**Kick-off: benchtop XYZ gantry**

We are starting a belt-driven XYZ linear gantry for laboratories, training rooms and small workshops. They want to automate pick-and-place, dispensing and inspection on an ordinary bench. Our dealers will sell it, set it up and service it. They also sell single axes and two-axis kits, so the axes should share as many spares as possible. Plan for 100 machines a year.

What it must do:

- Carry a 2 kg payload, tool included.
- Travel at least 380 mm front to back, 520 mm side to side and 300 mm vertically.
- Reach 400 mm/s front to back, 600 mm/s side to side and 200 mm/s vertically.
- Stay within 1,000 mm of width, 950 mm of depth and 750 mm of height, including everything it sweeps but not loose cables.
- Weigh no more than 30 kg, so that two people can lift it onto the bench.
- Run indoors in dry, clean air, one shift a day, five days a week.

Buyers already have the control cabinet. It supplies 48 V DC and has three step-and-direction drivers for two-phase stepper motors of the NEMA 23 frame, up to 4 A a phase. It reads two limit switches for each axis, and these are fixed with M3 screws.

A raised load must not fall freely after a stop or a mains failure. Dealers can add relays to the cabinet if we specify them.

A dealer must be able to retension any belt with hand tools while the machine stands assembled.

We have CNC mills and lathes, saws, presses and an assembly shop. Our regular suppliers cover castings, sheet metal, plastics, welding, extrusions, gears, springs, grinding, heat treatment and surface finishing, besides the usual catalogue parts.

---

**Five modules, and where the beam goes**

The dealers' wish for common spares decides the architecture. I make one belt module and use it five times: two base rails, two uprights and one cross rail. The kinds of piece that differ are the rail with its rods and belt, the drive end's pulley shaft and the lift motor.

The first real choice is where the cross beam sits. Hung between the uprights, it needs 520 mm of stroke, 115 mm for carriage and bumpers, and 119 mm for two end housings with covers. That is 754 mm between lift carriages 90 mm wide, so the uprights stand 844 mm apart. With the lift motor and its brake reaching 198.5 mm out on one side and half a carriage on the other, the machine is 1,088 mm wide and misses the limit. I put the beam in front of the uprights instead. The tool carriage then passes across them, the span drops to 625 mm and a 695 mm rail gives 580 mm of stroke.

The price is overhang: the beam hangs ahead of the portal's base. On one carriage a side, the rollers would be 56 mm apart along the rail. With the beam about 490 mm above the guide rods, each 0.05 mm of rock at the rollers would move it 0.44 mm. Two carriages under a 215 mm base plate spread the outer rollers to 166 mm and cut that to 0.15 mm. This costs 110 mm of travel, so the base rails are 655 mm long and leave 430 mm. Uprights of 455 mm leave 340 mm of lift. They start 117 mm above the base rail's back, so that their lower covers pass over the base housings with 2 mm to spare.

**One rail that holds guide and belt**

Rollers running directly on aluminium would wear it. I lay two hardened 6 mm rods in the rail's upper edges and roll the lips down on them. Each carriage has four grooved rollers: two on fixed studs, and two on eccentric studs that take out the play.

The rail is a 45 x 45 mm extrusion in 6063-T6. The belt runs in a channel on top and returns through the hollow. For sag, I count only two side walls 2 mm thick and 21 mm high, with their mid-planes at least 17 mm from the rail's middle: I = 2 x 2 x 21 x 17² = 24,000 mm⁴. The tool carriage and payload weigh 26 N. Mid-span on 625 mm they bend that much metal 0.08 mm, and the real section is stiffer.

The belt is HTD 5M, 20 mm wide with steel cords, on 15-tooth pulleys. One turn is 75 mm and a full step 0.375 mm; the drivers' microsteps divide that. The top speeds ask only 320, 480 and 160 rpm, so the motors can drive the pulleys directly.

**The lift sets the motors**

The pitch radius is 11.94 mm. A NEMA 23 motor 56 mm long, with 1.2 N m of holding torque, pulls 100 N. I count on half of that when running. The whole portal with payload is about 17.8 kg. After an assumed 15 N of drag, 35 N accelerates it at 2 m/s², and it reaches 400 mm/s in 40 mm. The cross axis moves only 2.6 kg with the same motor.

The lift is harder. Beam, tool carriage and payload weigh about 74 N, which is 74 x 11.94 = 0.88 N m. The short motor's running 0.6 N m would stall. A reducer would cure that, but it adds backlash, another spare and more length on the widest side. I choose the same frame 80 mm long, with 2.2 N m at 4 A. It holds 184 N and gives 92 N running. Load 74 N, drag about 10 N and acceleration at 0.7 m/s², turning parts included, about 6 N add up to 90 N. That is thin, and it limits the lift's acceleration. A spring-applied brake on this motor's rear adds 40 mm and 0.4 kg.

One motor drives both sides of a twin axis through a 12 mm link shaft. A motor on each side could lose step against the other and rack the frame. With the tool at the far side, the lift's link shaft carries about 0.6 N m. Over 525 mm it twists 0.002 rad, or 0.02 mm at the belt. The disc couplings are rated at 4 N m.

A single disc pack takes no parallel offset. The bearing cap therefore centres the motor bracket, and both coupling hubs are clamped before the motor's screws are tightened. Each pulley shaft runs in two 6902 bearings.

**How the pieces are made**

A hundred machines need 1,000 end housings, 700 carriages and 400 feet. I extrude these in 6063, saw them and mill what the section cannot give. Each housing's bearing seats are bored in one set-up. The 1,000 end covers justify a mould, so they are ABS with draft and 2 mm walls. Plates, brackets, caps and belt clamps are milled from 6061-T6. The gussets and keeper strips are laser-cut. Studs and pulley shafts are turned in stainless 303. Motors, bearings, rollers, couplings, belts, bumpers and slot nuts are bought.

Squareness comes from dowels: each backing plate and adapter plate has two, entering a hole and a slot in the rail's back. The feet are faced to the same height with sole and top parallel. A tilted foot would splay the uprights and strain the upper link couplings.

**Assembly, cables and service**

The rods are rolled into each rail, then slot nuts and carriages slide on and the housings close the ends. The belt is threaded, clamped and tensioned. Each upright is screwed to a stand of backing plate, gusset and base plate, and this tower goes down on its base carriages. The link shafts are held on the near side while the far side slides into their couplings. The beam then sets the span. Both sides are pushed against their bumpers before the link couplings are clamped. Motors follow, and the feet are bolted down last.

Two screws in the carriage's end face push each belt clamp inward, and a middle screw locks it. On the base, only the rear carriage holds the belt, and its rear end stays open to a key. Each motor has eight flying leads, and the lift's brake has two more. Dealers add the cable to the cabinet, and clips or chains on the rails' back slots. Limit switches go on M3 nuts in the side slots.

**Check against the brief**

- **Payload 2 kg:** to be tested. The lift has only 2 N in hand, and both its drag and the motor's running torque are assumed. Both have to be measured at 160 rpm before release. If the torque falls short of what the lift then asks, it needs a longer motor, for which the width limit leaves 82 mm.
- **Travel:** met, 430 x 580 x 340 mm between bumpers against 380 x 520 x 300 mm.
- **Speeds of 400, 600 and 200 mm/s:** to be tested with the buyer's drivers, the lift first.
- **Space:** met. Width is 918 mm of 1,000 and height 680 mm of 750. The base is 774 mm long, but with the portal fully forward the beam overhangs, and the swept depth is 839 mm of 950. That leaves about 110 mm for a tool in front.
- **Mass:** met on an estimate of 24.4 kg against 30 kg.
- **Cabinet:** met; 48 V, NEMA 23 and no more than 4 A a phase.
- **Limit switches:** their mounting is met, as the side slots take M3 nuts; the dealer adds the switches.
- **Shared spares:** met, with the exceptions named at the start.
- **Belt tension:** met with the machine standing. Replacing a base belt is slower, because the tower covers the clamps.
- **Duty:** to be tested. The rollers are sealed, but belts and rods are open. The rollers' life under preload and overhang is still to be worked out, and the test must include the heat of the lift motor, which takes 4 A even at rest.
- **Raised load:** met by the sums; the drop is to be tested. With no brake but its own windings, closed through resistors and capacitors, the motor would let the loaded beam sink at an estimated 0.13 m/s, and a broken lead would weaken or remove even that. The spring-applied brake holds without current, with 2 N m against the load's 0.88. I specify a timed relay and a 47 ohm resistor that feed its 24 V coil from the cabinet's 48 V. After a stop, the relay closes the brake when the beam is at rest and before the motor loses its current. A mains failure closes it at once, through a mains monitor that the dealer has to add as well. If that takes 0.05 s, a beam going down at 200 mm/s has reached 0.63 m/s. The brake's 168 N, less the load's 74 N, then stops it, after about 40 mm in all. The brake holds the beam through a single motor coupling, so nobody may work under a raised beam.

The other weak spot is a full-speed run into the bumpers. The portal carries ½ x 17.8 x 0.4² = 1.4 J, and I allow 1 kN on each housing. That force acts 49.2 mm above the housing's lower edge and the two M5 screws only 5.7 mm above it, so each takes 4.3 kN, about half its proof load. With the beam high, the same knock pitches the portal and loads its rollers and keeper strips. That load has to be worked out against the rollers' axial rating and then tested, and the limit switches must keep it rare.

design.py (build123d, millimetres) builds the pieces and their assembly, and ends with product, the parts list, where each made piece names the folder of its shop programs. Its other words: bodies: what moves as one, the first standing still; joins: how the copies of a body hold; joints: a tree, each at 0 in the pose drawn; stops: copies that meet at the end of a range; couples: gears, screws, belts and cables; cables: drawn only; order: each copy with the way it comes from, and how far; show: about six seconds of the product at work; edge: stands at a table's edge; carries: the load of its use; yearly: how many are made in a year; spec: the ratings, loads, sizes and flows of such a product; drives: what moves each axis; tools: tool points with their payload; tolerances: datums, sizes and fits that matter, by piece. Part 1 of 2:

FILE: design.py
"""Three-axis belt gantry of five 45 mm modules: two base rails, two uprights and a cross rail.

A module's own frame: x along the rail from its idler end, z from the rail's back toward the carriage, the motor at -y.
"""
import math

from build123d import *


# Layout
BASE_L, UPRIGHT_L, CROSS_L = 655, 455, 695  # rail lengths
SPAN = 625  # between the centres of the two sides
UPRIGHT_RISE = 117  # from the base rail's back to the upright rail's lower end
TRAVEL_AT = 315
CROSS_AT = 295

# Threads: pitch, tapping drill, clearance hole
PITCH = {3: 0.5, 4: 0.7, 5: 0.8}
CORE = {3: 2.5, 4: 3.3, 5: 4.2}
CLEAR = {3: 3.4, 4: 4.5, 5: 5.5}
RUN_OUT = 2.5  # pitches of drilled hole under a blind thread
CAP_HEAD = {3: (5.5, 2.5), 4: (7, 3), 5: (8.5, 4)}  # ISO 4762: head diameter, key
SUNK_HEAD = {3: (6.72, 2), 4: (8.96, 2.5)}  # ISO 10642: head diameter, key
COUNTERBORE = {3: 6, 4: 8, 5: 9.5}
SINK = {3: 3.3, 5: 5}  # depth of a counterbore
LEAD_IN = 0.3  # chamfer of bores, spigots and shaft ends

# Belt and pulley: HTD 5M, 75 mm a turn
BELT_PITCH, BELT_W, TEETH = 5, 20, 15
BELT_BACK, BELT_LAND = 1.17, 0.57  # outside and inside the pitch line
TOOTH_R, GROOVE_R, TOOTH_SINK = 1.48, 1.6, 0.58  # round tooth, its groove, and their centre below the land
PITCH_R = TEETH * BELT_PITCH / (2 * math.pi)
PULLEY_R = PITCH_R - BELT_LAND
PULLEY_W, PULLEY_TIP, PULLEY_BORE = 21, 0.4, 15.2  # its bore clears the bearing seat that it passes
FLANGE_D, FLANGE_T, FLANGE_BOSS_D, FLANGE_BOSS, FLANGE_BORE = 27, 1, 18, 0.4, 15.1
AXLE_Z = 31  # above the rail's back
AXLE_OUT = 5.75 * BELT_PITCH  # beyond the rail's end, so that the belt has a whole number of teeth
LAND_Z = AXLE_Z + PULLEY_R
BACK_Z = AXLE_Z + PITCH_R + BELT_BACK

# Rail
RAIL_W, RAIL_H, RAIL_EDGE = 45, 45, 1
CHANNEL_W, CHANNEL_Z = 23.6, 37.3  # the belt's upper run lies in it
ROD_D, ROD_Y, ROD_Z = 6, 17, 40
ROD_SEAT_W, BEAD_W = 6.3, 1.2  # a rod's seat as extruded, and the bead on each lip that is rolled in to close it
ROD_OUT, ROD_HOLE_D, ROD_HOLE, ROD_SLOT_L = 3, 6.1, 4.5, 7.1  # the rods stand out of the rail and locate each housing, in a hole and a slot
NECK_Y, STEP_Y, STEP_Z, SHOULDER_Z = 18, 19.5, 33, 31
FLUTE_R, FLUTE_DEEP, FLUTE_Z = 10, 2.5, 15  # along each side; it runs out in the housings
FLUTE_Y = RAIL_W / 2 + FLUTE_R - FLUTE_DEEP
SWITCH_SLOT_Z, SWITCH_SLOT, SWITCH_ROOM, SWITCH_LIP, SWITCH_DEEP = 26.5, 3.3, 5.8, 1.5, 4.3  # for ISO 4032 M3 nuts, 5.5 across flats
SLOT_Y, SLOT_W, SLOT_ROOM, SLOT_LIP, SLOT_DEEP, SLOT_BEVEL = 16, 5.2, 8.6, 1.8, 6.3, 1.6  # groove size 5, for M4 slot nuts
PORT_Y, PORT_Z, PORT_DEEP = 7.5, 6, 17  # for the housing screws
HOLLOW = [(10, 11), (12.5, 8.5), (18, 8.5), (18, 19.5), (16, 21.5), (16, 30), (12, 34)]  # half of it; the belt's return run lies in it

# End housing, its caps and its cover
HOUSING_L, HOUSING_H = 52, 54
HOUSING_BACK = 0.3  # its back lies this far inside the rail's, clear of the plates
NUT_GATE_L, NUT_GATE_W = 7, 6  # a notch in each side lets nuts into the rail's side slot
WINDOW_H, WINDOW_R = 29, 2
RIBS, RIB_PITCH, RIB_W, RIB_H, RIB_START = 7, 3.6, 1.8, 1.5, 14
END_WALL, END_HOLE_D, WELL_D = 10, 5.8, 9.5  # the wall under the heads of the two screws into the rail, their holes and their wells
WELL_EYE_D, WELL_EYE_X = 8, 14.5  # opens each well to the back, over the screw's head
BUMPER_D, BUMPER_H, BUMPER_R, BUMPER_Y, BUMPER_Z = 8, 5, 2.5, 17.5, 49.5
BUMPER_STEM_D, BUMPER_STEM, BUMPER_HOLE_D, BUMPER_HOLE = 4.2, 5, 4, 6
BEARING_BORE, BEARING_D, BEARING_W, INNER_RING_D = 15, 28, 7, 19.2  # 6902
CAP_D, CAP_SEAT_D, CAP_BORE = 34.97, 35, 14.6  # the seat is bored H7
CAP_T, CAP_SEAT, CAP_RELIEF_D, CAP_RELIEF = 3.4, 3.5, 24, 0.5  # the cap lies below the housing's side, so that a bracket sits flat
CAP_SCREW_ANGLES, CAP_THREAD = (90, 210, 330), 12.5
SIDE_PILOT_D, SIDE_PILOT, SIDE_HOLES, SIDE_THREAD = 22, 2, 31, 7.5  # NEMA 17 face: pilot 22 H7, four M3 on a 31 square
CORNER_Y, CORNER_Z, CORNER_THREAD = 36, 44, 5
COVER_WALL, COVER_CROWN, COVER_BEVEL, COVER_NOTCH, DRAFT = 2, 7.5, 3, 8.5, 1.5
COVER_W, COVER_H = 44.6, 53.6  # just inside the module's outline
COVER_GROOVE_H, COVER_GROOVE = 15, 0.8
COVER_RIB_T, COVER_RIB_L, COVER_RIB_OUT = 1.2, 20, 1.5  # two ribs that locate it in the housing's window

# Pulley shafts and link shaft
END_D, SHORT_END, LONG_END = 14, 21.5, 48  # the ends, measured from the pulley's middle
SEAT_D, JOURNAL_D, SHAFT_PLAY = 15.24, 15.006, 0.02  # the pulley's press fit and the k5 bearing seats
COLLAR_D, COLLAR_W, COLLAR_SEAT_D = 16.6, 2, 16.7  # the collar lies inside the pulley; pulley, flanges and bearings are pressed up to it
COLLAR_Z = COLLAR_W - PULLEY_W / 2
KNURL = (-7.5, -2.5)  # the pulley's seat has a straight knurl from and to here
BEARING_Y = PULLEY_W / 2 + FLANGE_T + FLANGE_BOSS  # leaves 0.1 of end play under each cap
LINK_D, LINK_START = 12, 50  # the link shaft starts this far from a module's centre
LINK_L = SPAN - 2 * LINK_START

# Carriage
CARRIAGE_L, CARRIAGE_W, CARRIAGE_R, CARRIAGE_GAP = 105, 90, 3, 5
FACE_Z, ROOF_Z, WING_Z, WING_Y = 58, 46, 34, 22
RECESS_W, RECESS_Z = 41, 54.5
POCKET_L, POCKET_W, POCKET_R, LEDGE_Z = 72, 37.8, 4.2, 47.4  # the belt clamps slide in it, between two ledges and the lid
TOOL_X, TOOL_Y = (-44.5, -11.5, 11.5, 44.5), 35.5  # tool face: eight M5
TOOL_THREAD, KEEPER_THREAD = 11, 8.5  # depths
STUD_X, STUD_D, STUD_TOP, STUD_SLOT_W = 28, 10, 57, 1.5
STUD_THREAD, STUD_SLOT, ECCENTRIC = 8, 2, 0.5
STUD_KEY, STUD_KEY_L, STUD_PILOT = 2.55, 3.5, 15  # an eccentric's socket for a 2.5 mm hex key, above its thread, and the depth of its pilot hole
STUD_SHORT = 0.2  # a stud ends short of the keeper, so that its screw clamps the roller
ROLLER_BORE, ROLLER_D, ROLLER_W, ROLLER_TO_ROD = 8, 24, 11, 14  # LFR50/8-6
ROLLER_RING_D, ROLLER_PLAY, ROLLER_POCKET_D = 12.5, 0.05, 25.6
STUD_Y = ROD_Y + ROLLER_TO_ROD
SHIM_D, SHIM_T = 14, 0.5
ROLLER_Z = ROD_Z - ROLLER_W / 2
KEEPER_T, KEEPER_Y = 3, 23.5
LID_W, LID_T, LID_RIDGE_W, LID_RIDGE, LID_X, LID_Y = 40.3, 1.5, 17, 1.5, 44.5, 13
TENSION_Y, TENSION_Z, TENSION_L = 7.5, 50.3, 20

# Belt clamps
CLAMP_L, CLAMP_W, CLAMP_X, CLAMP_SCREW_Y, LOCK_THREAD = 25, 37.4, 17.5, 14.3, 12
JAW_W, JAW_GAP, JAW_Z, JAW_TOP, JAW_TEETH = 22.4, 20.3, 38.3, 51.6, 5
TONGUE_W, ADJUSTER_TOP = 20.1, 54.1

# Motor (NEMA 23), its bracket and the couplings
MOTOR_S, MOTOR_L, MOTOR_HOLES, MOTOR_HOLE_D, MOTOR_PILOT_D, MOTOR_PILOT = 56.4, 56, 47.14, 5.1, 38.1, 1.6
MOTOR_FRONT, MOTOR_REAR, MOTOR_CORNER, MOTOR_NOTCH_R, MOTOR_SEAM = 5, 14, 3, 4.8, 0.4
MOTOR_SHAFT_D, MOTOR_SHAFT_L, MOTOR_FLAT, MOTOR_FLAT_L = 8, 21, 0.5, 15
MOTOR_TORQUE, LIFT_MOTOR_TORQUE = 1.2, 2.2  # N m, holding
LIFT_MOTOR_L = 80  # with a 56 stack like the other two it would stall under beam and payload
BRAKE_D, BRAKE_L, BRAKE_END = 54, 40, 2  # the lift motor's brake, behind its rear face, and the wall that closes it; the motor screws pass beside it
TIE_R, TIE_ANGLE, TIE_HEAD_D, TIE_SEAT_D, TIE_SEAT = 29.8, 121.5, 4.2, 4.6, 2.2  # the four screws through the rear cap
LEAD_D, LEAD_Z, LEAD_GROMMET = 1.6, 8, (11, 7, 1.5)  # the leads leave this far from the rear face
BRACKET_L, BRACKET_W, BRACKET_WALL, BRACKET_WALL_W, BRACKET_R = 56, 54, 4.5, 41, 4.2
BRACKET_FOOT_T, BRACKET_FOOT_W, BRACKET_HEAD_T, BRACKET_HEAD_S = 6, 46, 8, 57
BRACKET_BORE, BRACKET_SEAT_D, BRACKET_SPIGOT_D, BRACKET_SPIGOT, KEY_HOLE_D = 16, 38.2, 21.98, 1.8, 4.2
COUPLING_D, COUPLING_L, HUB_L, DISC_T = 32, 34, 15, 0.6
HUB_BOLT_R, HUB_HOLE_D, HUB_SLIT, HUB_CLAMP_L, HUB_SCREW_X, HUB_SCREW_SEAT = 11.75, 5.8, 1, 10, 11, 2.5
MOTOR_COUPLING_Y, LINK_COUPLING_Y = 35, 30  # from a module's centre to the hub on its shaft

# Foot
FOOT_H, FOOT_L, FOOT_OUT, FOOT_IN = 48, 86, 43, 40  # FOOT_OUT: beyond the rail's centre; FOOT_IN: from the rail's end
FOOT_PAD_T, FOOT_TOP_T, FOOT_TOP_L, FOOT_BODY_L, FOOT_R = 7, 6.5, 76, 52, 4.2
FOOT_SLOPE = (41, 19)  # its outer face leans in from the first to the second
FOOT_WINDOW, FOOT_WINDOW_AT = (19, 21), (3.5, 28.5)
FOOT_ARCH_L, FOOT_ARCH_H, FOOT_ARCH_Y = 44, 12, 15
FOOT_NOTCH_L, FOOT_NOTCH_H, FOOT_NOTCH_Y = 40, 9, -3
FOOT_SCREW_X, FOOT_BOLT_X, FOOT_BOLT_Y = 33.5, 36, -37
FOOT_SPARE_X, FOOT_SPARE_Z, FOOT_SPARE_THREAD = 17, (9, 39.5), 5

# Plates
PLATE_L, PLATE_T, PLATE_R = 2 * CARRIAGE_L + CARRIAGE_GAP, 9, 4
BACKING_H, BACKING_T, BACKING_SCREWS = 208, 10, (63, 97, 166, 200)
BACKING_FOOT_X, BACKING_FOOT_Y = 5.5, 14  # its two screws from below
GUSSET_L, GUSSET_T, GUSSET_TIP, GUSSET_BAND, GUSSET_R = 190, 10, 12, 20, 5
GUSSET_FOOT_SCREWS, GUSSET_BACK_SCREWS, EDGE_THREAD = (30, 95, 160), (35, 155), 9
ADAPTER_H, ADAPTER_T, ADAPTER_SCREW_Y = 72, 12, 20
ADAPTER_UP = (TOOL_X[3] + TOOL_X[1]) / 2  # the cross rail lies this far above the lift carriage's middle
NUT_GRIP = 6.5  # under the head of each screw into a slot nut

# Dowels, ISO 8734. Each plate has two, pressed in; they enter a hole and a slot in the rail's back,
# and so set the uprights' height and squareness, and the span of the adapters.
DOWEL_D, DOWEL_L, DOWEL_LEAD = 4, 16, 0.6
DOWEL_SEAT_D = 3.98  # in the plates, reamed undersize for the press fit
DOWEL_HOLE_D, DOWEL_DRILL_D, DOWEL_HOLE, DOWEL_SLOT_L = 4.02, 3.8, 7, 6
BACKING_DOWELS, ADAPTER_DOWELS = (70, 180), (-25, 25)
UPRIGHT_DOWELS = [[x + FACE_Z + PLATE_T - UPRIGHT_RISE for x in BACKING_DOWELS]]
CROSS_DOWELS = [[(CROSS_L + s * SPAN) / 2 + y for y in ADAPTER_DOWELS] for s in (-1, 1)]

# Slot nut, groove size 5, M4; its sprung ball presses on the groove's floor and keeps it where it is put
NUT_L, NUT_W, NUT_T, NUT_EDGE, NUT_NECK, NUT_RIB, NUT_END = 11.5, 8, 3.7, 2.4, 4.8, 0.8, 4
NUT_BALL_D, NUT_BALL_X = 2, 5.9

SIDES = (-1, 1)
LOW = (Align.CENTER, Align.CENTER, Align.MIN)
HIGH = (Align.CENTER, Align.CENTER, Align.MAX)
UP = (Align.CENTER, Align.MIN)
X, Y, Z = Vector(1, 0, 0), Vector(0, 1, 0), Vector(0, 0, 1)


def at(origin, z=Z, x=None):
    """A place with its z axis along z."""
    return Plane(origin, x_dir=x or (Y if abs(z.X) else X), z_dir=z).location


def grid(dx, dy):
    return [(i * dx / 2, j * dy / 2) for i in SIDES for j in SIDES]


def both_halves(half):
    return [*half, *[(-y, z) for y, z in reversed(half)]]


CAP_SCREWS = [(CAP_SEAT_D / 2 * math.cos(math.radians(a)), CAP_SEAT_D / 2 * math.sin(math.radians(a))) for a in CAP_SCREW_ANGLES]
TOOL_HOLES = [(x, s * TOOL_Y) for s in SIDES for x in TOOL_X]
STUDS = [(i * STUD_X, j * STUD_Y) for j in SIDES for i in SIDES]
KEEPER_HOLES = [(x, y) for x, y in TOOL_HOLES + STUDS if y > 0]
PLATE_HOLES = [(start + CARRIAGE_L / 2 + x, s * TOOL_Y) for start in (0, CARRIAGE_L + CARRIAGE_GAP) for x in TOOL_X[::3] for s in SIDES]
PLATE_SUNK = [(BACKING_FOOT_X, s * BACKING_FOOT_Y) for s in SIDES] + [(BACKING_T + x, 0) for x in GUSSET_FOOT_SCREWS]
BACKING_HOLES = [(x, s * SLOT_Y) for x in BACKING_SCREWS for s in SIDES]
ADAPTER_HOLES = grid(TOOL_X[3] - TOOL_X[1], 2 * TOOL_Y)
ADAPTER_RAIL_HOLES = grid(2 * SLOT_Y, 2 * ADAPTER_SCREW_Y)
FOOT_SCREWS = grid(2 * FOOT_SCREW_X, 2 * SLOT_Y)
FOOT_BOLTS = [(s * FOOT_BOLT_X, FOOT_BOLT_Y) for s in SIDES]
GUSSET_CORNERS = [(0, 0), (GUSSET_L, 0), (GUSSET_L, GUSSET_TIP), (GUSSET_TIP, GUSSET_L), (0, GUSSET_L)]
GUSSET_FAR = GUSSET_L + GUSSET_TIP - GUSSET_BAND * (1 + math.sqrt(2))
GUSSET_WINDOW = [(GUSSET_BAND, GUSSET_BAND), (GUSSET_FAR, GUSSET_BAND), (GUSSET_BAND, GUSSET_FAR)]
JAW_GROOVES = [(k - (JAW_TEETH - 1) / 2) * BELT_PITCH for k in range(JAW_TEETH)]
RIB_GAPS = [(k - (RIBS - 2) / 2) * RIB_PITCH for k in range(RIBS - 1)]


# Holes, cut at the current locations
def hole(d, depth):
    Cylinder(d / 2, depth, align=HIGH, mode=Mode.SUBTRACT)


def tapped(m, depth):
    hole(m, depth)
    hole(CORE[m], depth + RUN_OUT * PITCH[m])


def countersink(m, deeper=0):
    d = SUNK_HEAD[m][0] + 2 * deeper
    Cone(m / 2, d / 2, (d - m) / 2, align=HIGH, mode=Mode.SUBTRACT)


def lead_in(d):
    Cone(d / 2, d / 2 + LEAD_IN, LEAD_IN, align=HIGH, mode=Mode.SUBTRACT)


def turned(outline):
    """A round piece about z from its outline of radii and heights."""
    with BuildPart() as piece:
        with BuildSketch(Plane.XZ):
            Polygon(*outline, align=None)
        revolve(axis=Axis.Z)
    return piece.part


# Rails
def rail_section():
    side = RAIL_W / 2
    outline = [(side - RAIL_EDGE, 0), (side, RAIL_EDGE), (side, SHOULDER_Z - RAIL_EDGE), (side - RAIL_EDGE, SHOULDER_Z), (STEP_Y, SHOULDER_Z), (STEP_Y, STEP_Z),
               (NECK_Y, STEP_Z + RAIL_EDGE), (NECK_Y, RAIL_H - RAIL_EDGE / 2), (NECK_Y - RAIL_EDGE / 2, RAIL_H), (CHANNEL_W / 2, RAIL_H), (CHANNEL_W / 2, CHANNEL_Z)]
    slot = [(SLOT_W / 2, 0), (SLOT_W / 2, SLOT_LIP), (SLOT_ROOM / 2, SLOT_LIP), (SLOT_ROOM / 2, SLOT_DEEP - SLOT_BEVEL), (SLOT_ROOM / 2 - SLOT_BEVEL, SLOT_DEEP)]
    with BuildSketch() as section:
        Polygon(*both_halves(outline), align=None)
        Polygon(*both_halves(HOLLOW), align=None, mode=Mode.SUBTRACT)
        for s in SIDES:
            with Locations((s * SLOT_Y, 0)):
                Polygon(*both_halves(slot), align=None, mode=Mode.SUBTRACT)
            with Locations((s * FLUTE_Y, FLUTE_Z)):
                Circle(FLUTE_R, mode=Mode.SUBTRACT)
            with Locations((s * side, SWITCH_SLOT_Z)):
                Rectangle(2 * SWITCH_DEEP, SWITCH_SLOT, mode=Mode.SUBTRACT)
            with Locations((s * (side - (SWITCH_LIP + SWITCH_DEEP) / 2), SWITCH_SLOT_Z)):
                Rectangle(SWITCH_DEEP - SWITCH_LIP, SWITCH_ROOM, mode=Mode.SUBTRACT)
            with Locations((s * ROD_Y, ROD_Z)):
                Circle(ROD_D / 2, mode=Mode.SUBTRACT)
            with Locations((s * PORT_Y, PORT_Z)):
                Circle(CORE[5] / 2, mode=Mode.SUBTRACT)
    return section.sketch


def open_rail_section():
    """The rail as it is extruded: the rods drop into open seats, and the beads hold the metal that closes them."""
    shut = rail_section()
    with BuildSketch() as section:
        add(shut)
        with Locations((0, ROD_Z)), GridLocations(2 * (ROD_Y - ROD_D / 2 + ROD_SEAT_W), 0, 2, 1):
            SlotOverall(2 * ROD_SEAT_W, ROD_SEAT_W, mode=Mode.SUBTRACT)
        bead_h = (shut.area - section.sketch.area) / (4 * BEAD_W)
        with Locations((0, ROD_Z)), GridLocations(2 * NECK_Y + bead_h, ROD_SEAT_W + BEAD_W, 2, 2):
            Rectangle(bead_h, BEAD_W)
    return section.sketch


def rail(length, dowels=(), section=rail_section):
    with BuildPart() as piece:
        extrude(Plane.YZ * section(), amount=length, dir=X)
        with Locations(*[at((x, s * PORT_Y, PORT_Z), out) for x, out in ((0, -X), (length, X)) for s in SIDES]):
            hole(5, PORT_DEEP)
        for round_x, slot_x in dowels:
            with Locations(at((round_x, 0, 0), -Z)):
                hole(DOWEL_HOLE_D, DOWEL_HOLE)
                hole(DOWEL_DRILL_D, DOWEL_HOLE + 1)
                lead_in(DOWEL_HOLE_D)
            with BuildSketch():
                with Locations((slot_x, 0)):
                    SlotOverall(DOWEL_SLOT_L, DOWEL_HOLE_D)
            extrude(amount=DOWEL_HOLE, mode=Mode.SUBTRACT)
    return piece.part


def make_base_rail():
    return rail(BASE_L)


def make_upright_rail():
    return rail(UPRIGHT_L, UPRIGHT_DOWELS)


def make_cross_rail():
    return rail(CROSS_L, CROSS_DOWELS)


def rod(d, length):
    with BuildPart() as piece:
        Cylinder(d / 2, length, align=LOW)
        chamfer(piece.edges().filter_by(GeomType.CIRCLE), LEAD_IN)
    return piece.part


def make_base_rod():
    return rod(ROD_D, BASE_L + 2 * ROD_OUT)


def make_upright_rod():
    return rod(ROD_D, UPRIGHT_L + 2 * ROD_OUT)


def make_cross_rod():
    return rod(ROD_D, CROSS_L + 2 * ROD_OUT)


# End housing: x outward from the rail's end
def housing_section(stock=0):
    """stock: on each side, for milling."""
    with BuildSketch() as section:
        with Locations((0, HOUSING_BACK)):
            Rectangle(RAIL_W + 2 * stock, HOUSING_H - HOUSING_BACK, align=UP)
        chamfer(section.vertices(), RAIL_EDGE / 2 + stock)
        with Locations((0, HOUSING_H)), GridLocations(RIB_PITCH, 0, RIBS, 1):
            Rectangle(RIB_W, RIB_H, align=UP)
        with Locations((0, AXLE_Z)):
            RectangleRounded(CHANNEL_W, WINDOW_H, WINDOW_R, mode=Mode.SUBTRACT)
    return section.sketch


def make_end_housing():
    with BuildPart() as housing:
        extrude(Plane.YZ * housing_section(), amount=HOUSING_L, dir=X)
        with Locations((RIB_START / 2, 0, HOUSING_H)):
            Box(RIB_START, RAIL_W, RIB_H, align=LOW, mode=Mode.SUBTRACT)
        for s in SIDES:
            face = (AXLE_OUT, s * RAIL_W / 2, AXLE_Z)
            with Locations(at(face, s * Y, -s * X)):
                hole(BEARING_D, RAIL_W / 2)
                hole(CAP_SEAT_D, CAP_SEAT)
                lead_in(CAP_SEAT_D)
                with Locations((0, 0, -CAP_SEAT)):
                    lead_in(BEARING_D)
                with Locations(*CAP_SCREWS):
                    tapped(4, CAP_THREAD)
                    countersink(4, CAP_SEAT - CAP_T)
                with Locations(*grid(SIDE_HOLES, SIDE_HOLES)):
                    tapped(3, SIDE_THREAD)
            with BuildSketch(Plane.XZ.offset(-s * RAIL_W / 2)):
                with Locations((0, SWITCH_SLOT_Z)):
                    SlotOverall(2 * NUT_GATE_L, NUT_GATE_W)
            extrude(amount=SWITCH_DEEP, dir=-s * Y, mode=Mode.SUBTRACT)
            with Locations((0, s * FLUTE_Y, FLUTE_Z)):
                Sphere(FLUTE_R, mode=Mode.SUBTRACT)
            with Locations(at((0, s * BUMPER_Y, BUMPER_Z), -X)):
                hole(BUMPER_HOLE_D, BUMPER_HOLE)
            with Locations(at((HOUSING_L, s * PORT_Y, PORT_Z), X)):
                hole(WELL_D, HOUSING_L - END_WALL)
                hole(END_HOLE_D, HOUSING_L)
            with Locations(at((WELL_EYE_X, s * PORT_Y, 0), -Z)):
                hole(WELL_EYE_D, PORT_Z)
        with BuildSketch(Plane.YZ):
            with Locations((-ROD_Y, ROD_Z)):
                Circle(ROD_HOLE_D / 2)
            with Locations((ROD_Y, ROD_Z)):
                SlotOverall(ROD_SLOT_L, ROD_HOLE_D)
        extrude(amount=ROD_HOLE, mode=Mode.SUBTRACT)
        with Locations(at((HOUSING_L, 0, HOUSING_H / 2), X)), Locations(*grid(CORNER_Y, CORNER_Z)):
            tapped(3, CORNER_THREAD)
    return housing.part


def make_bearing_cap():
    r = CAP_D / 2
    with BuildPart() as cap:
        Cylinder(r, CAP_T, align=LOW)
        Cylinder(CAP_RELIEF_D / 2, CAP_RELIEF, align=LOW, mode=Mode.SUBTRACT)  # clears the inner ring
        with Locations((0, 0, CAP_T)):
            hole(SIDE_PILOT_D, SIDE_PILOT)
            hole(CAP_BORE, CAP_T)
            with Locations(*CAP_SCREWS):
                hole(CLEAR[4], CAP_T)
                countersink(4)
    return cap.part


def cover_crown(sink, y0=-HOUSING_H / 2 - RIB_H):
    """What lies under the cover's crown, lowered by sink: z is outward, y toward the carriage side."""
    top = HOUSING_H / 2 + RIB_H
    with BuildPart() as crown:
        with BuildSketch(Plane.YZ):
            with BuildLine():
                ThreePointArc((y0, COVER_WALL - sink), (COVER_BEVEL, COVER_CROWN - sink), (top - COVER_BEVEL, COVER_WALL + COVER_BEVEL - sink))
                Polyline((top - COVER_BEVEL, COVER_WALL + COVER_BEVEL - sink), (top, COVER_WALL - sink), (top, -COVER_CROWN), (y0, -COVER_CROWN), (y0, COVER_WALL - sink))
            make_face()
        extrude(amount=RAIL_W, both=True)
    return crown.part


def make_end_cover():
    ribs_w = (RIBS - 1) * RIB_PITCH + RIB_W
    with BuildPart() as grooves:
        with BuildSketch():
            with Locations(*[(x, HOUSING_H / 2 + RIB_H) for x in RIB_GAPS]):
                Rectangle(RIB_PITCH - RIB_W, 2 * COVER_GROOVE_H)
        extrude(amount=COVER_CROWN)
        add(cover_crown(COVER_GROOVE), mode=Mode.SUBTRACT)
    with BuildPart() as room:
        with BuildSketch() as floor:
            Rectangle(COVER_W - 2 * COVER_WALL, COVER_H - 2 * COVER_WALL)
            with Locations(*grid(RAIL_W, HOUSING_H)):
                RectangleRounded(2 * (COVER_NOTCH + COVER_WALL), 2 * (COVER_NOTCH + COVER_WALL), COVER_BEVEL + COVER_WALL, mode=Mode.SUBTRACT)
            fillet([v for v in floor.vertices() if abs(v.X) > COVER_W / 2 - COVER_WALL - 0.01 or abs(v.Y) > COVER_H / 2 - COVER_WALL - 0.01], COVER_WALL / 2)
        extrude(amount=COVER_CROWN, taper=DRAFT)
        add(cover_crown(COVER_WALL), mode=Mode.INTERSECT)
    with BuildPart() as cover:
        with BuildSketch():
            RectangleRounded(COVER_W, COVER_H, RAIL_EDGE)
            with Locations((0, COVER_H / 2)):
                Rectangle(ribs_w, RIB_H, align=UP)
        extrude(amount=COVER_CROWN + 1, taper=DRAFT)
        add(cover_crown(0), mode=Mode.INTERSECT)
        with BuildSketch(Plane.XY.offset(COVER_WALL)):  # room for the screw heads
            with Locations(*grid(RAIL_W, HOUSING_H)):
                RectangleRounded(2 * COVER_NOTCH, 2 * COVER_NOTCH, COVER_BEVEL)
        extrude(amount=COVER_CROWN, taper=-DRAFT, mode=Mode.SUBTRACT)
        add([grooves.part, room.part], mode=Mode.SUBTRACT)
        with BuildSketch(Plane.XY.offset(-COVER_RIB_OUT)):
            with Locations(*[(s * (CHANNEL_W / 2 - COVER_RIB_T / 2 - 0.3), AXLE_Z - HOUSING_H / 2) for s in SIDES]):
                Rectangle(COVER_RIB_T - 0.1, COVER_RIB_L)
        extrude(amount=COVER_RIB_OUT + COVER_CROWN - COVER_WALL + 0.2, taper=-DRAFT / 2)
        with Locations((0, 0, COVER_WALL)), Locations(*grid(CORNER_Y, CORNER_Z)):
            hole(CLEAR[3], COVER_WALL)
    return cover.part


# Pulley and shafts: z along the shaft, from the pulley's middle
def pulley_section():
    with BuildSketch() as section:
        Circle(PULLEY_R)
        with PolarLocations(PULLEY_R - TOOTH_SINK, TEETH):
            Circle(GROOVE_R, mode=Mode.SUBTRACT)
        fillet([v for v in section.vertices() if math.hypot(v.X, v.Y) > PULLEY_R - 0.01], PULLEY_TIP)
    return section.sketch


def make_pulley():
    with BuildPart() as pulley:
        extrude(pulley_section(), amount=PULLEY_W / 2, both=True)
        Cylinder(PULLEY_BORE / 2, PULLEY_W, mode=Mode.SUBTRACT)
        with Locations(at((0, 0, -PULLEY_W / 2), -Z)):
            hole(COLLAR_SEAT_D, COLLAR_W)
        with Locations(at((0, 0, COLLAR_Z), -Z)):
            lead_in(PULLEY_BORE)
    return pulley.part


def make_pulley_flange():
    with BuildPart() as flange:
        Cylinder(FLANGE_D / 2, FLANGE_T, align=LOW)
        Cylinder(FLANGE_BOSS_D / 2, FLANGE_T + FLANGE_BOSS, align=LOW)  # bears on the inner ring
        Cylinder(FLANGE_BORE / 2, FLANGE_T + FLANGE_BOSS, align=LOW, mode=Mode.SUBTRACT)
    return flange.part


def shaft_half(end):
    """Radii and heights from the pulley's side to one end."""
    seat, seat_end, r = JOURNAL_D / 2, BEARING_Y + BEARING_W, (END_D - SHAFT_PLAY) / 2
    return [(seat, PULLEY_W / 2), (seat, seat_end - LEAD_IN), (seat - LEAD_IN, seat_end), (r, seat_end), (r, end - 2 * LEAD_IN), (r - 2 * LEAD_IN, end), (0, end)]


PULLEY_SEAT = [(COLLAR_D / 2, -PULLEY_W / 2), (COLLAR_D / 2, COLLAR_Z), (SEAT_D / 2, COLLAR_Z), (SEAT_D / 2, PULLEY_W / 2 - 2 * LEAD_IN)]


def shaft(below, above):
    return turned([(r, -z) for r, z in reversed(shaft_half(below))] + PULLEY_SEAT + shaft_half(above))


def make_idler_shaft():
    return shaft(SHORT_END, SHORT_END)


def make_drive_shaft():
    return shaft(LONG_END, SHORT_END)


def make_through_shaft():
    return shaft(LONG_END, LONG_END)


def make_link_shaft():
    return rod(LINK_D, LINK_L)


def belt(length):
    """In the module's x and z, round both pulleys."""
    run, wrap = length + 2 * AXLE_OUT, math.pi * PITCH_R

    def point(s, h):
        """s along the pitch line from the top of the idler pulley, h outside it."""
        back, s = divmod(s % (2 * (run + wrap)), run + wrap)
        a = max(s - run, 0) / PITCH_R
        x, z = min(s, run) - run / 2 + (PITCH_R + h) * math.sin(a), (PITCH_R + h) * math.cos(a)
        return (length / 2 - x, AXLE_Z - z) if back else (length / 2 + x, AXLE_Z + z)

    teeth = [AXLE_OUT + k * BELT_PITCH for k in range(round(2 * (run + wrap) / BELT_PITCH))]
    with BuildPart() as piece:
        with BuildSketch(Plane.XZ):
            with Locations((length / 2, AXLE_Z)):
                SlotCenterToCenter(run, 2 * (PITCH_R + BELT_BACK))
                SlotCenterToCenter(run, 2 * PULLEY_R, mode=Mode.SUBTRACT)
            with Locations(*[point(s, -BELT_LAND - TOOTH_SINK) for s in teeth]):
                Circle(TOOTH_R)
        extrude(amount=BELT_W / 2, both=True)
    return piece.part


def make_base_belt():
    return belt(BASE_L)


def make_upright_belt():
    return belt(UPRIGHT_L)


def make_cross_belt():
    return belt(CROSS_L)


# Carriage: the module's y and z, x from the carriage's middle
def make_carriage():
    with BuildPart() as carriage:
        with BuildSketch(Plane.XY.offset(WING_Z)):
            RectangleRounded(CARRIAGE_L, CARRIAGE_W, CARRIAGE_R)
        extrude(amount=FACE_Z - WING_Z)
        with Locations((0, 0, ROOF_Z)):
            Box(CARRIAGE_L, 2 * WING_Y, ROOF_Z - WING_Z, align=HIGH, mode=Mode.SUBTRACT)
        with Locations((0, 0, FACE_Z)):
            Box(CARRIAGE_L, RECESS_W, FACE_Z - RECESS_Z, align=HIGH, mode=Mode.SUBTRACT)
            with Locations(*TOOL_HOLES):
                tapped(5, TOOL_THREAD)
                hole(CORE[4], FACE_Z - WING_Z)
            with Locations(*STUDS):
                hole(STUD_D, FACE_Z - WING_Z)
                lead_in(STUD_D)
        with BuildSketch(Plane.XY.offset(LEDGE_Z)):
            RectangleRounded(POCKET_L, POCKET_W, POCKET_R)
        extrude(amount=RECESS_Z - LEDGE_Z, mode=Mode.SUBTRACT)
        with BuildSketch(Plane.XY.offset(ROOF_Z)):
            RectangleRounded(POCKET_L, CHANNEL_W, POCKET_R)
        extrude(amount=LEDGE_Z - ROOF_Z, mode=Mode.SUBTRACT)
        with Locations((0, 0, RECESS_Z)), Locations(*grid(2 * LID_X, 2 * LID_Y)):
            hole(3, RECESS_Z - ROOF_Z)
        with Locations(at((0, 0, WING_Z), -Z)):
            with Locations(*STUDS):
                hole(ROLLER_POCKET_D, ROOF_Z - WING_Z)
            with Locations(*TOOL_HOLES):
                hole(4, KEEPER_THREAD)
        wall = (CARRIAGE_L - POCKET_L) / 2
        with Locations(*[at((s * CARRIAGE_L / 2, 0, TENSION_Z), s * X) for s in SIDES]):
            hole(CLEAR[3], wall)
            hole(COUNTERBORE[3], SINK[3])
            with Locations(*[(s * TENSION_Y, 0) for s in SIDES]):
                hole(4, wall)
    return carriage.part


def make_keeper_strip():
    with BuildPart() as keeper:
        with BuildSketch() as outline:
            with Locations((0, KEEPER_Y)):
                Rectangle(CARRIAGE_L, CARRIAGE_W / 2 - KEEPER_Y, align=UP)
            fillet(outline.vertices().group_by(Axis.Y)[-1], CARRIAGE_R)
        extrude(amount=KEEPER_T)
        with Locations(*[at((x, y, 0), -Z) for x, y in KEEPER_HOLES]):
            hole(CLEAR[4], KEEPER_T)
            countersink(4)
    return keeper.part


STUD_SEAT_L = ROLLER_W + SHIM_T - STUD_SHORT
STUD_SHANK_L = STUD_TOP - ROLLER_Z - ROLLER_W
STUD_KEY_Z = STUD_THREAD + RUN_OUT * PITCH[4] - STUD_SEAT_L


def stud(offset):
    """z from the shoulder that bears on the roller; the roller's seat lies off the shank's axis by offset."""
    with BuildPart() as piece:
        Cylinder((STUD_D - SHAFT_PLAY) / 2, STUD_SHANK_L, align=LOW)
        with Locations((offset, 0)):
            Cylinder((ROLLER_BORE - SHAFT_PLAY) / 2, STUD_SEAT_L, align=HIGH)
        ends = piece.edges().filter_by(GeomType.CIRCLE).group_by(Axis.Z)
        chamfer(ends[0] + ends[-1], LEAD_IN)
        with Locations(at((0, 0, -STUD_SEAT_L), -Z)):
            tapped(4, STUD_THREAD)
        if offset:  # a screwdriver turns it from above; under a plate, a hex key does from below, in place of its lock screw
            with Locations((0, 0, STUD_SHANK_L)):
                Box(STUD_D, STUD_SLOT_W, STUD_SLOT, align=HIGH, mode=Mode.SUBTRACT)
            with Locations(at((0, 0, -STUD_SEAT_L), -Z)):
                hole(STUD_KEY, STUD_PILOT)
            with BuildSketch(Plane.XY.offset(STUD_KEY_Z)):
                RegularPolygon(STUD_KEY / 2, 6, major_radius=False)
            extrude(amount=STUD_KEY_L, mode=Mode.SUBTRACT)
    return piece.part


def make_fixed_stud():
    return stud(0)


def make_eccentric_stud():
    return stud(ECCENTRIC)


def lid_section():
    with BuildSketch() as section:
        Polygon(*both_halves([(LID_W / 2, 0), (LID_W / 2, LID_T), (LID_RIDGE_W / 2 + LID_RIDGE, LID_T), (LID_RIDGE_W / 2, LID_T + LID_RIDGE)]), align=None)
    return section.sketch


def make_carriage_lid():
    with BuildPart() as lid:
        extrude(Plane.YZ * lid_section(), amount=CARRIAGE_L / 2, both=True)
        with Locations((0, 0, LID_T)), Locations(*grid(2 * LID_X, 2 * LID_Y)):
            hole(CLEAR[3], LID_T)
    return lid.part


def make_belt_jaw():
    """A stirrup under the belt, with a groove for each of five teeth. Its wings lie on the carriage's ledges."""
    with BuildPart() as jaw:
        with BuildSketch(Plane.YZ):
            Polygon(*both_halves([(JAW_W / 2, JAW_Z), (JAW_W / 2, LEDGE_Z), (CLAMP_W / 2, LEDGE_Z), (CLAMP_W / 2, JAW_TOP), (JAW_GAP / 2, JAW_TOP), (JAW_GAP / 2, LAND_Z)]), align=None)
        extrude(amount=CLAMP_L / 2, both=True)
        with Locations(*[at((x, JAW_W / 2, LAND_Z - TOOTH_SINK), Y) for x in JAW_GROOVES]):
            hole(2 * GROOVE_R, JAW_W)
        with Locations(*[(0, s * CLAMP_SCREW_Y, JAW_TOP) for s in SIDES]):
            hole(3, JAW_TOP - LEDGE_Z)
    return jaw.part


def make_belt_adjuster():
    """Holds the belt down in the jaw; the tension screws work on its +x end."""
    with BuildPart() as adjuster:
        with BuildSketch(Plane.YZ):
            Polygon(*both_halves([(TONGUE_W / 2, BACK_Z), (TONGUE_W / 2, JAW_TOP), (CLAMP_W / 2, JAW_TOP), (CLAMP_W / 2, ADJUSTER_TOP)]), align=None)
        extrude(amount=CLAMP_L / 2, both=True)
        with Locations(*[(0, s * CLAMP_SCREW_Y, ADJUSTER_TOP) for s in SIDES]):
            hole(CLEAR[3], ADJUSTER_TOP - JAW_TOP)
            countersink(3)
        with Locations(at((CLAMP_L / 2, 0, TENSION_Z), X)):
            tapped(3, LOCK_THREAD)
    return adjuster.part


# Motor bracket: z from the housing's side toward the motor, x along the rail
def make_motor_bracket():
    window_l = BRACKET_L - BRACKET_FOOT_T - BRACKET_HEAD_T
    with BuildPart() as bracket:
        Box(BRACKET_W, BRACKET_FOOT_W, BRACKET_FOOT_T, align=LOW)
        Box(BRACKET_W, BRACKET_WALL_W, BRACKET_L, align=LOW)
        with BuildSketch(Plane.XY.offset(BRACKET_L)):
            RectangleRounded(BRACKET_HEAD_S, BRACKET_HEAD_S, MOTOR_CORNER)
        extrude(amount=-BRACKET_HEAD_T)
        with BuildSketch(Plane.XZ):
            with Locations((0, BRACKET_FOOT_T)):
                RectangleRounded(BRACKET_W - 2 * BRACKET_WALL, window_l, BRACKET_R, align=UP)
        extrude(amount=BRACKET_WALL_W / 2, both=True, mode=Mode.SUBTRACT)
        Cylinder(BRACKET_SPIGOT_D / 2, BRACKET_SPIGOT, align=HIGH)  # centres it in the bearing cap
        chamfer(bracket.edges().group_by(Axis.Z)[0], LEAD_IN)
        with Locations((0, 0, BRACKET_FOOT_T)):
            hole(BRACKET_BORE, BRACKET_FOOT_T + BRACKET_SPIGOT)
            with Locations(*grid(SIDE_HOLES, SIDE_HOLES)):
                hole(CLEAR[3], BRACKET_FOOT_T)
        with Locations((0, 0, BRACKET_L)):
            hole(BRACKET_SEAT_D, BRACKET_HEAD_T)
            lead_in(BRACKET_SEAT_D)
            with Locations(*grid(MOTOR_HOLES, MOTOR_HOLES)):
                hole(4, BRACKET_HEAD_T)
            with Locations(*grid(SIDE_HOLES, SIDE_HOLES)):  # a straight driver reaches the four screws through these
                hole(KEY_HOLE_D, BRACKET_HEAD_T)
    return bracket.part


# Foot: z from the bench, y from the rail's centre, +y toward the other rail
def foot_section(stock=0):
    """stock: on sole and top, which are faced parallel so that both uprights stand square to the bench."""
    side, neck, top = RAIL_W / 2, FOOT_H - FOOT_TOP_T, FOOT_H + stock
    with BuildSketch() as section:
        Polygon((-FOOT_OUT, -stock), (side, -stock), (side, top), (-side, top), (-side, neck), (-FOOT_SLOPE[1], neck), (-FOOT_SLOPE[0], FOOT_PAD_T), (-FOOT_OUT, FOOT_PAD_T), align=None)
        with Locations(FOOT_WINDOW_AT):
            RectangleRounded(*FOOT_WINDOW, WINDOW_R, mode=Mode.SUBTRACT)
    return section.sketch


def make_foot():
    side, neck = RAIL_W / 2, FOOT_H - FOOT_TOP_T
    with BuildPart() as foot:
        extrude(Plane.YZ * foot_section(), amount=FOOT_BODY_L / 2, both=True)
        with BuildSketch():
            with Locations((0, -FOOT_OUT)):
                RectangleRounded(FOOT_L, FOOT_OUT + side, FOOT_R, align=UP)
        extrude(amount=FOOT_PAD_T)
        with Locations((0, 0, neck)):
            Box(FOOT_TOP_L, RAIL_W, FOOT_TOP_T, align=LOW)
        with BuildSketch():  # the arch between the two pads
            with Locations((0, -FOOT_OUT)):
                RectangleRounded(FOOT_ARCH_L, 2 * (FOOT_OUT + FOOT_ARCH_Y), FOOT_R)
        extrude(amount=FOOT_ARCH_H, mode=Mode.SUBTRACT)
        with BuildSketch(Plane.XZ.offset(-FOOT_NOTCH_Y)):  # the opening under the top plate
            with Locations((0, neck - FOOT_NOTCH_H)):
                RectangleRounded(FOOT_NOTCH_L, FOOT_NOTCH_H, FOOT_R, align=UP)
        extrude(amount=FOOT_OUT, mode=Mode.SUBTRACT)
        with Locations((0, 0, FOOT_H)), Locations(*FOOT_SCREWS):
            hole(CLEAR[4], FOOT_TOP_T)
        with Locations((0, 0, FOOT_PAD_T)):
            with Locations(*FOOT_BOLTS):  # M5 bench bolts
                hole(CLEAR[5], FOOT_PAD_T)
            with Locations(*FOOT_SCREWS):  # the inner two take bench bolts too; the outer two let a straight driver through
                hole(CLEAR[5], FOOT_PAD_T)
        for s in SIDES:
            with Locations(at((s * FOOT_SPARE_X, side, FOOT_SPARE_Z[0]), Y)):
                hole(4, side - FOOT_ARCH_Y + FOOT_R / 2)
            with Locations(at((s * FOOT_SPARE_X, side, FOOT_SPARE_Z[1]), Y)):
                tapped(4, FOOT_SPARE_THREAD)
    return foot.part


# Plates
def make_base_plate():
    """x from the upright's back."""
    with BuildPart() as plate:
        with BuildSketch():
            RectangleRounded(PLATE_L, CARRIAGE_W, CARRIAGE_R, align=(Align.MIN, Align.CENTER))
        extrude(amount=PLATE_T)
        with Locations((0, 0, PLATE_T)), Locations(*PLATE_HOLES):
            hole(CLEAR[5], PLATE_T)
            hole(COUNTERBORE[5], SINK[5])
        with Locations(*[at((x, y, 0), -Z) for x, y in PLATE_SUNK]):
            hole(CLEAR[4], PLATE_T)
            countersink(4)
    return plate.part


def make_backing_plate():
    """x up from the base plate, z from the gusset toward the upright."""
    with BuildPart() as plate:
        with BuildSketch() as outline:
            Rectangle(BACKING_H, RAIL_W, align=(Align.MIN, Align.CENTER))
            fillet(outline.vertices().group_by(Axis.X)[-1], PLATE_R)
        extrude(amount=BACKING_T)
        with Locations(*[at((x, y, 0), -Z) for x, y in BACKING_HOLES]):
            hole(CLEAR[4], BACKING_T)
            hole(COUNTERBORE[4], BACKING_T - NUT_GRIP)
        with Locations(*[(x, 0, BACKING_T) for x in GUSSET_BACK_SCREWS]):
            hole(CLEAR[4], BACKING_T)
            countersink(4)
        with Locations(*[at((0, s * BACKING_FOOT_Y, BACKING_T - BACKING_FOOT_X), -X) for s in SIDES]):
            tapped(4, EDGE_THREAD)
        with Locations(*[(x, 0, BACKING_T) for x in BACKING_DOWELS]):
            hole(DOWEL_SEAT_D, BACKING_T)
    return plate.part


def make_gusset():
    with BuildPart() as gusset:
        with BuildSketch() as outline:
            Polygon(*GUSSET_CORNERS, align=None)
            Polygon(*GUSSET_WINDOW, align=None, mode=Mode.SUBTRACT)
            fillet([v for v in outline.vertices() if min(v.X, v.Y) > 1], GUSSET_R)
        extrude(amount=GUSSET_T)
        with Locations(*[at((x, 0, GUSSET_T / 2), -Y) for x in GUSSET_FOOT_SCREWS], *[at((0, y, GUSSET_T / 2), -X) for y in GUSSET_BACK_SCREWS]):
            tapped(4, EDGE_THREAD)
    return gusset.part


def make_adapter_plate():
    """x along the upright, z from the lift carriage toward the cross rail."""
    with BuildPart() as plate:
        with BuildSketch():
            RectangleRounded(ADAPTER_H, CARRIAGE_W, CARRIAGE_R)
        extrude(amount=ADAPTER_T)
        with Locations((0, 0, ADAPTER_T)), Locations(*ADAPTER_HOLES):
            hole(CLEAR[5], ADAPTER_T)
            hole(COUNTERBORE[5], SINK[5])
        with Locations(*[at((x, y, 0), -Z) for x, y in ADAPTER_RAIL_HOLES]):
            hole(CLEAR[4], ADAPTER_T)
            hole(COUNTERBORE[4], ADAPTER_T - NUT_GRIP)
        with Locations(*[(0, y, ADAPTER_T) for y in ADAPTER_DOWELS]):
            hole(DOWEL_SEAT_D, ADAPTER_T)
    return plate.part


# Bought units
def stepper(length):
    """The flange's face lies on z = 0, the body below; the leads leave at -y."""
    with BuildSketch() as flange:
        RectangleRounded(MOTOR_S, MOTOR_S, MOTOR_CORNER)
    with BuildSketch() as stack:
        Rectangle(MOTOR_S, MOTOR_S)
        with Locations(*grid(MOTOR_S, MOTOR_S)):
            corner = MOTOR_S - MOTOR_HOLES + 2 * MOTOR_NOTCH_R
            RectangleRounded(corner, corner, MOTOR_NOTCH_R, mode=Mode.SUBTRACT)
        chamfer([v for v in stack.vertices() if max(abs(v.X), abs(v.Y)) > MOTOR_S / 2 - 0.01], MOTOR_CORNER / 2)
    with BuildPart() as motor:
        extrude(flange.sketch, amount=-MOTOR_FRONT)
        extrude(stack.sketch, amount=MOTOR_SEAM - length)
        with Locations((0, 0, -length)):  # the round rear plate
            Cylinder(MOTOR_S / 2 - 1, MOTOR_SEAM, align=LOW)
        Cylinder(MOTOR_PILOT_D / 2, MOTOR_PILOT, align=LOW)
        with BuildSketch(Plane.XY.offset(MOTOR_REAR - length), Plane.XY.offset(-2 * MOTOR_FRONT)):  # seams between the end caps and the stack
            Rectangle(MOTOR_S + 1, MOTOR_S + 1)
            Rectangle(MOTOR_S - MOTOR_SEAM, MOTOR_S - MOTOR_SEAM, mode=Mode.SUBTRACT)
        extrude(amount=MOTOR_SEAM, mode=Mode.SUBTRACT)
        with Locations(at((0, -MOTOR_S / 2, LEAD_Z - length), -Y)):
            Box(*LEAD_GROMMET, align=LOW)
        with Locations((0, 0, MOTOR_PILOT)):
            hole(MOTOR_SHAFT_D + 0.1, length + MOTOR_PILOT)
        with Locations(*grid(MOTOR_HOLES, MOTOR_HOLES)):
            hole(MOTOR_HOLE_D, MOTOR_FRONT)
        with Locations((0, 0, TIE_SEAT - length)), PolarLocations(TIE_R, 4, TIE_ANGLE):
            hole(TIE_SEAT_D, TIE_SEAT)
    return motor.part

def stepper_shaft(length):
    with BuildPart() as piece:
        with Locations((0, 0, MOTOR_SHAFT_L)):
            Cylinder(MOTOR_SHAFT_D / 2, MOTOR_SHAFT_L + length - 2, align=HIGH)
        chamfer(piece.edges().filter_by(GeomType.CIRCLE), LEAD_IN)
        with Locations((0, MOTOR_SHAFT_D / 2, MOTOR_SHAFT_L)):
            Box(MOTOR_SHAFT_D, 2 * MOTOR_FLAT, MOTOR_FLAT_L, align=HIGH, mode=Mode.SUBTRACT)
    return piece.part


def stepper_ties(length):
    """The cross-recessed heads of the screws that hold a motor's caps on its stack."""
    with BuildPart() as heads:
        with Locations((0, 0, TIE_SEAT - length)), PolarLocations(TIE_R, 4, TIE_ANGLE):
            Cylinder(TIE_HEAD_D / 2, TIE_SEAT - MOTOR_SEAM, align=HIGH)
        with Locations((0, 0, MOTOR_SEAM - length)), PolarLocations(TIE_R, 4, TIE_ANGLE), PolarLocations(0, 2, angular_range=180):
            Box(0.6 * TIE_HEAD_D, 0.15 * TIE_HEAD_D, TIE_SEAT / 2, align=LOW, mode=Mode.SUBTRACT)
    return heads.part


def make_motor():
    return stepper(MOTOR_L)


def make_motor_shaft():
    return stepper_shaft(MOTOR_L)


def make_motor_ties():
    return stepper_ties(MOTOR_L)


def make_lift_motor():
    """With its spring-applied brake, which grips the shaft's rear end."""
    with BuildPart() as motor:
        add(stepper(LIFT_MOTOR_L))
        with Locations((0, 0, -LIFT_MOTOR_L)):
            Cylinder(BRAKE_D / 2, BRAKE_L, align=HIGH)
            hole(MOTOR_SHAFT_D + 0.1, BRAKE_L - BRAKE_END)
    return motor.part


def make_lift_motor_shaft():
    return stepper_shaft(LIFT_MOTOR_L + BRAKE_L - BRAKE_END)


def make_lift_motor_ties():
    return stepper_ties(LIFT_MOTOR_L)


HUB_ENDS = [at((0, 0, 0)), at((0, 0, COUPLING_L), -Z, Y)]
HUB_SCREW = at((HUB_SCREW_X, HUB_SCREW_SEAT, HUB_CLAMP_L / 2), Y)
HUB_PAD = (COUPLING_L - DISC_T) / 2


def coupling_hub(bore):
    with BuildPart() as hub:
        Cylinder(COUPLING_D / 2, HUB_PAD, align=LOW)
        chamfer(hub.edges().group_by(Axis.Z)[0], 2 * LEAD_IN)
        with Locations((0, 0, HUB_L)):  # leaves two pads for the disc pack
            Box(2 * HUB_BOLT_R - HUB_HOLE_D, COUPLING_D, HUB_PAD - HUB_L, align=LOW, mode=Mode.SUBTRACT)
        with Locations((0, 0, HUB_PAD)):
            hole(bore, HUB_PAD)
            with Locations((0, HUB_BOLT_R), (0, -HUB_BOLT_R)):
                hole(HUB_HOLE_D, HUB_PAD)
        with Locations((COUPLING_D / 2, 0, 0)):  # the clamp's slits
            Box(COUPLING_D, HUB_SLIT, HUB_CLAMP_L, align=LOW, mode=Mode.SUBTRACT)
            with Locations((0, 0, HUB_CLAMP_L)):
                Box(COUPLING_D, COUPLING_D, HUB_SLIT, align=LOW, mode=Mode.SUBTRACT)
        with Locations(HUB_SCREW):
            hole(4, COUPLING_D / 2)
            hole(CLEAR[4], HUB_SCREW_SEAT)
            Cylinder(CAP_HEAD[4][0] / 2 + 0.2, COUPLING_D / 2, align=LOW, mode=Mode.SUBTRACT)
    return hub.part


def coupling(bore):
    """Both hubs of a disc coupling; the one at z = 0 goes on the pulley shaft."""
    hubs = [place * coupling_hub(d) for place, d in zip(HUB_ENDS, (END_D, bore))]
    with BuildPart() as pair:
        add(hubs)
    return pair.part


def make_motor_coupling():
    return coupling(MOTOR_SHAFT_D)


def make_link_coupling():
    return coupling(LINK_D)


def coupling_discs():
    """The steel parts of a coupling: its disc pack and the heads of its four bolts."""
    with BuildPart() as steel:
        with Locations((0, 0, HUB_PAD)):
            Cylinder(COUPLING_D / 2 - 0.5, DISC_T, align=LOW)
            Cylinder(END_D / 2 + 1, DISC_T, align=LOW, mode=Mode.SUBTRACT)
        with Locations(*HUB_ENDS), Locations(*[(s * HUB_BOLT_R, 0, HUB_PAD + DISC_T) for s in SIDES]):
            Cylinder(HUB_HOLE_D / 2 - 0.4, 4, align=LOW)
    return steel.part


def make_motor_coupling_discs():
    return coupling_discs()


def make_link_coupling_discs():
    return coupling_discs()


def ring(bore, outside, width, chamfered=None):
    """chamfered: the diameter whose edges have a lead-in."""
    with BuildPart() as piece:
        Cylinder(outside / 2, width, align=LOW)
        Cylinder(bore / 2, width, align=LOW, mode=Mode.SUBTRACT)
        if chamfered:
            chamfer([e for e in piece.edges().filter_by(GeomType.CIRCLE) if math.isclose(2 * e.radius, chamfered)], LEAD_IN)
    return piece.part


def make_bearing_inner_ring():
    return ring(BEARING_BORE, INNER_RING_D, BEARING_W, BEARING_BORE)


def make_bearing_outer_ring():
    return ring(INNER_RING_D + 0.1, BEARING_D, BEARING_W, BEARING_D)


def make_roller_inner_ring():
    return ring(ROLLER_BORE, ROLLER_RING_D, ROLLER_W, ROLLER_BORE)


def make_roller():
    with BuildPart() as roller:
        with BuildSketch(Plane.XZ):
            with Locations((ROLLER_RING_D / 2 + 0.05, 0)):
                Rectangle((ROLLER_D - ROLLER_RING_D) / 2 - 0.05, ROLLER_W, align=(Align.MIN, Align.MIN))
            with Locations((ROLLER_TO_ROD, ROLLER_W / 2)):
                Circle(ROD_D / 2 + ROLLER_PLAY, mode=Mode.SUBTRACT)
            with Locations((0, 0), (0, ROLLER_W)):  # the seals lie below the faces
                Rectangle(SHIM_D + 2, 2 * LEAD_IN, mode=Mode.SUBTRACT)
        revolve(axis=Axis.Z)
    return roller.part


def make_roller_shim():
    return ring(ROLLER_BORE, SHIM_D, SHIM_T)


def make_slot_nut():
    with BuildPart() as nut:
        with BuildSketch(Plane.YZ.offset(-NUT_END)):
            Polygon(*both_halves([(NUT_W / 2 - NUT_T + NUT_EDGE, -NUT_T), (NUT_W / 2, -NUT_EDGE), (NUT_W / 2, 0), (NUT_NECK / 2, 0), (NUT_NECK / 2, NUT_RIB)]), align=None)
        extrude(amount=NUT_L)
        with Locations((NUT_BALL_X, 0, SLOT_LIP - SLOT_DEEP + NUT_BALL_D / 2)):
            Sphere(NUT_BALL_D / 2)
        with Locations((0, 0, NUT_RIB)):
            hole(4, NUT_T + NUT_RIB)
    return nut.part


def make_dowel():
    """z from the end that is pressed flush with the plate's far side."""
    r = DOWEL_D / 2
    return turned([(0, 0), (r - LEAD_IN / 2, 0), (r, LEAD_IN / 2), (r, DOWEL_L - DOWEL_LEAD), (r - DOWEL_LEAD * math.tan(math.radians(15)), DOWEL_L), (0, DOWEL_L)])


def make_bumper():
    with BuildPart() as bumper:
        Cylinder(BUMPER_D / 2, BUMPER_H, align=LOW)
        fillet(bumper.edges().group_by(Axis.Z)[-1], BUMPER_R)
        Cylinder(BUMPER_STEM_D / 2, BUMPER_STEM, align=HIGH)
        chamfer(bumper.edges().group_by(Axis.Z)[0], 2 * LEAD_IN)
    return bumper.part


def socket(top, key):
    with BuildPart() as recess:
        with BuildSketch(Plane.XY.offset(top)):
            RegularPolygon(key / 2, 6, major_radius=False)
        extrude(amount=-0.6 * key)
    return recess.part


def screw(m, length, head, key):
    """head: its outline from the shank to the top."""
    body, recess = turned([(0, -length), (0.4 * m, -length), (m / 2, 0.1 * m - length), *head, (0, head[-1][1])]), socket(head[-1][1], key)
    with BuildPart() as piece:
        add(body)
        add(recess, mode=Mode.SUBTRACT)
    return piece.part


def cap_screw(m, length):
    d, key = CAP_HEAD[m]
    return screw(m, length, [(m / 2, 0), (d / 2, 0), (d / 2, 0.9 * m), (0.45 * d, m)], key)


def sunk_screw(m, length):
    d, key = SUNK_HEAD[m]
    return screw(m, length, [(m / 2, (m - d) / 2), (d / 2, 0)], key)


def make_housing_screw():
    return cap_screw(5, 25)


def make_cover_screw():
    return cap_screw(3, 6)


def make_cap_screw():
    return sunk_screw(4, 10)


def make_keeper_screw():
    return sunk_screw(4, 10)


def make_lid_screw():
    return screw(3, 6, [(1.5, 0), (2.85, 0), (2.85, 0.25), (2.3, 1.05), (1.3, 1.65)], 2)


def make_jaw_screw():
    return sunk_screw(3, 6)


def make_tension_screw():
    return screw(4, TENSION_L, [(2, 0)], 2)


def make_lock_screw():
    return cap_screw(3, 25)


def make_bracket_screw():
    return cap_screw(3, 12)


def make_motor_screw():
    return cap_screw(4, 12)


def make_coupling_screw():
    return cap_screw(4, 10)


def make_slot_screw():
    return cap_screw(4, 12)


def make_stand_screw():
    return sunk_screw(4, 16)


def make_plate_screw():
    return cap_screw(5, 12)


def make_adapter_screw():
    return cap_screw(5, 16)


# Places. Modules: near and far base rail, near and far upright, cross rail.
PLATE_Z = FOOT_H + FACE_Z
LIFT_Z = FOOT_H + UPRIGHT_RISE + BUMPER_H + CARRIAGE_L / 2
CROSS_X = TRAVEL_AT - FACE_Z - ADAPTER_T
LENGTHS = [BASE_L, BASE_L, UPRIGHT_L, UPRIGHT_L, CROSS_L]
MODULES = [at((0, y, FOOT_H)) for y in (0, SPAN)] + [at((TRAVEL_AT, y, FOOT_H + UPRIGHT_RISE), -X, Z) for y in (0, SPAN)] + [at((CROSS_X, (SPAN + CROSS_L) / 2, LIFT_Z + ADAPTER_UP), -X, -Y)]
MOTORISED, MOTOR_LENGTHS = [0, 2, 4], [MOTOR_L, LIFT_MOTOR_L, MOTOR_L]

# Each module has an idler end, then a drive end.
ENDS = [module * end for module, length in zip(MODULES, LENGTHS) for end in (Rot(0, 0, 180), Pos(length, 0, 0))]
CAPS = [end * at((AXLE_OUT, s * (RAIL_W / 2 - CAP_SEAT), AXLE_Z), s * Y, -s * X) for end in ENDS for s in SIDES]
COVERS = [end * at((HOUSING_L, 0, HOUSING_H / 2), X) for end in ENDS]
AXLES = [module * at((x, 0, AXLE_Z), Y, Z) * Rot(0, 0, -math.degrees(x / PITCH_R)) for module, length in zip(MODULES, LENGTHS) for x in (-AXLE_OUT, length + AXLE_OUT)]
BEARINGS = [axle * at((0, 0, s * BEARING_Y), s * Z) for axle in AXLES for s in SIDES]
RODS = [module * at((-ROD_OUT, s * ROD_Y, ROD_Z), X) for module in MODULES for s in SIDES]

# The first five carriages hold the belts; the last two are the front ones of the base rails.
CARRIAGE_STARTS = [TRAVEL_AT + CARRIAGE_L + CARRIAGE_GAP] * 2 + [BUMPER_H, BUMPER_H, CROSS_AT, TRAVEL_AT, TRAVEL_AT]
CARRIAGE_MODULES = [0, 1, 2, 3, 4, 0, 1]
CARRIAGES = [MODULES[m] * Pos(start + CARRIAGE_L / 2, 0, 0) for m, start in zip(CARRIAGE_MODULES, CARRIAGE_STARTS)]
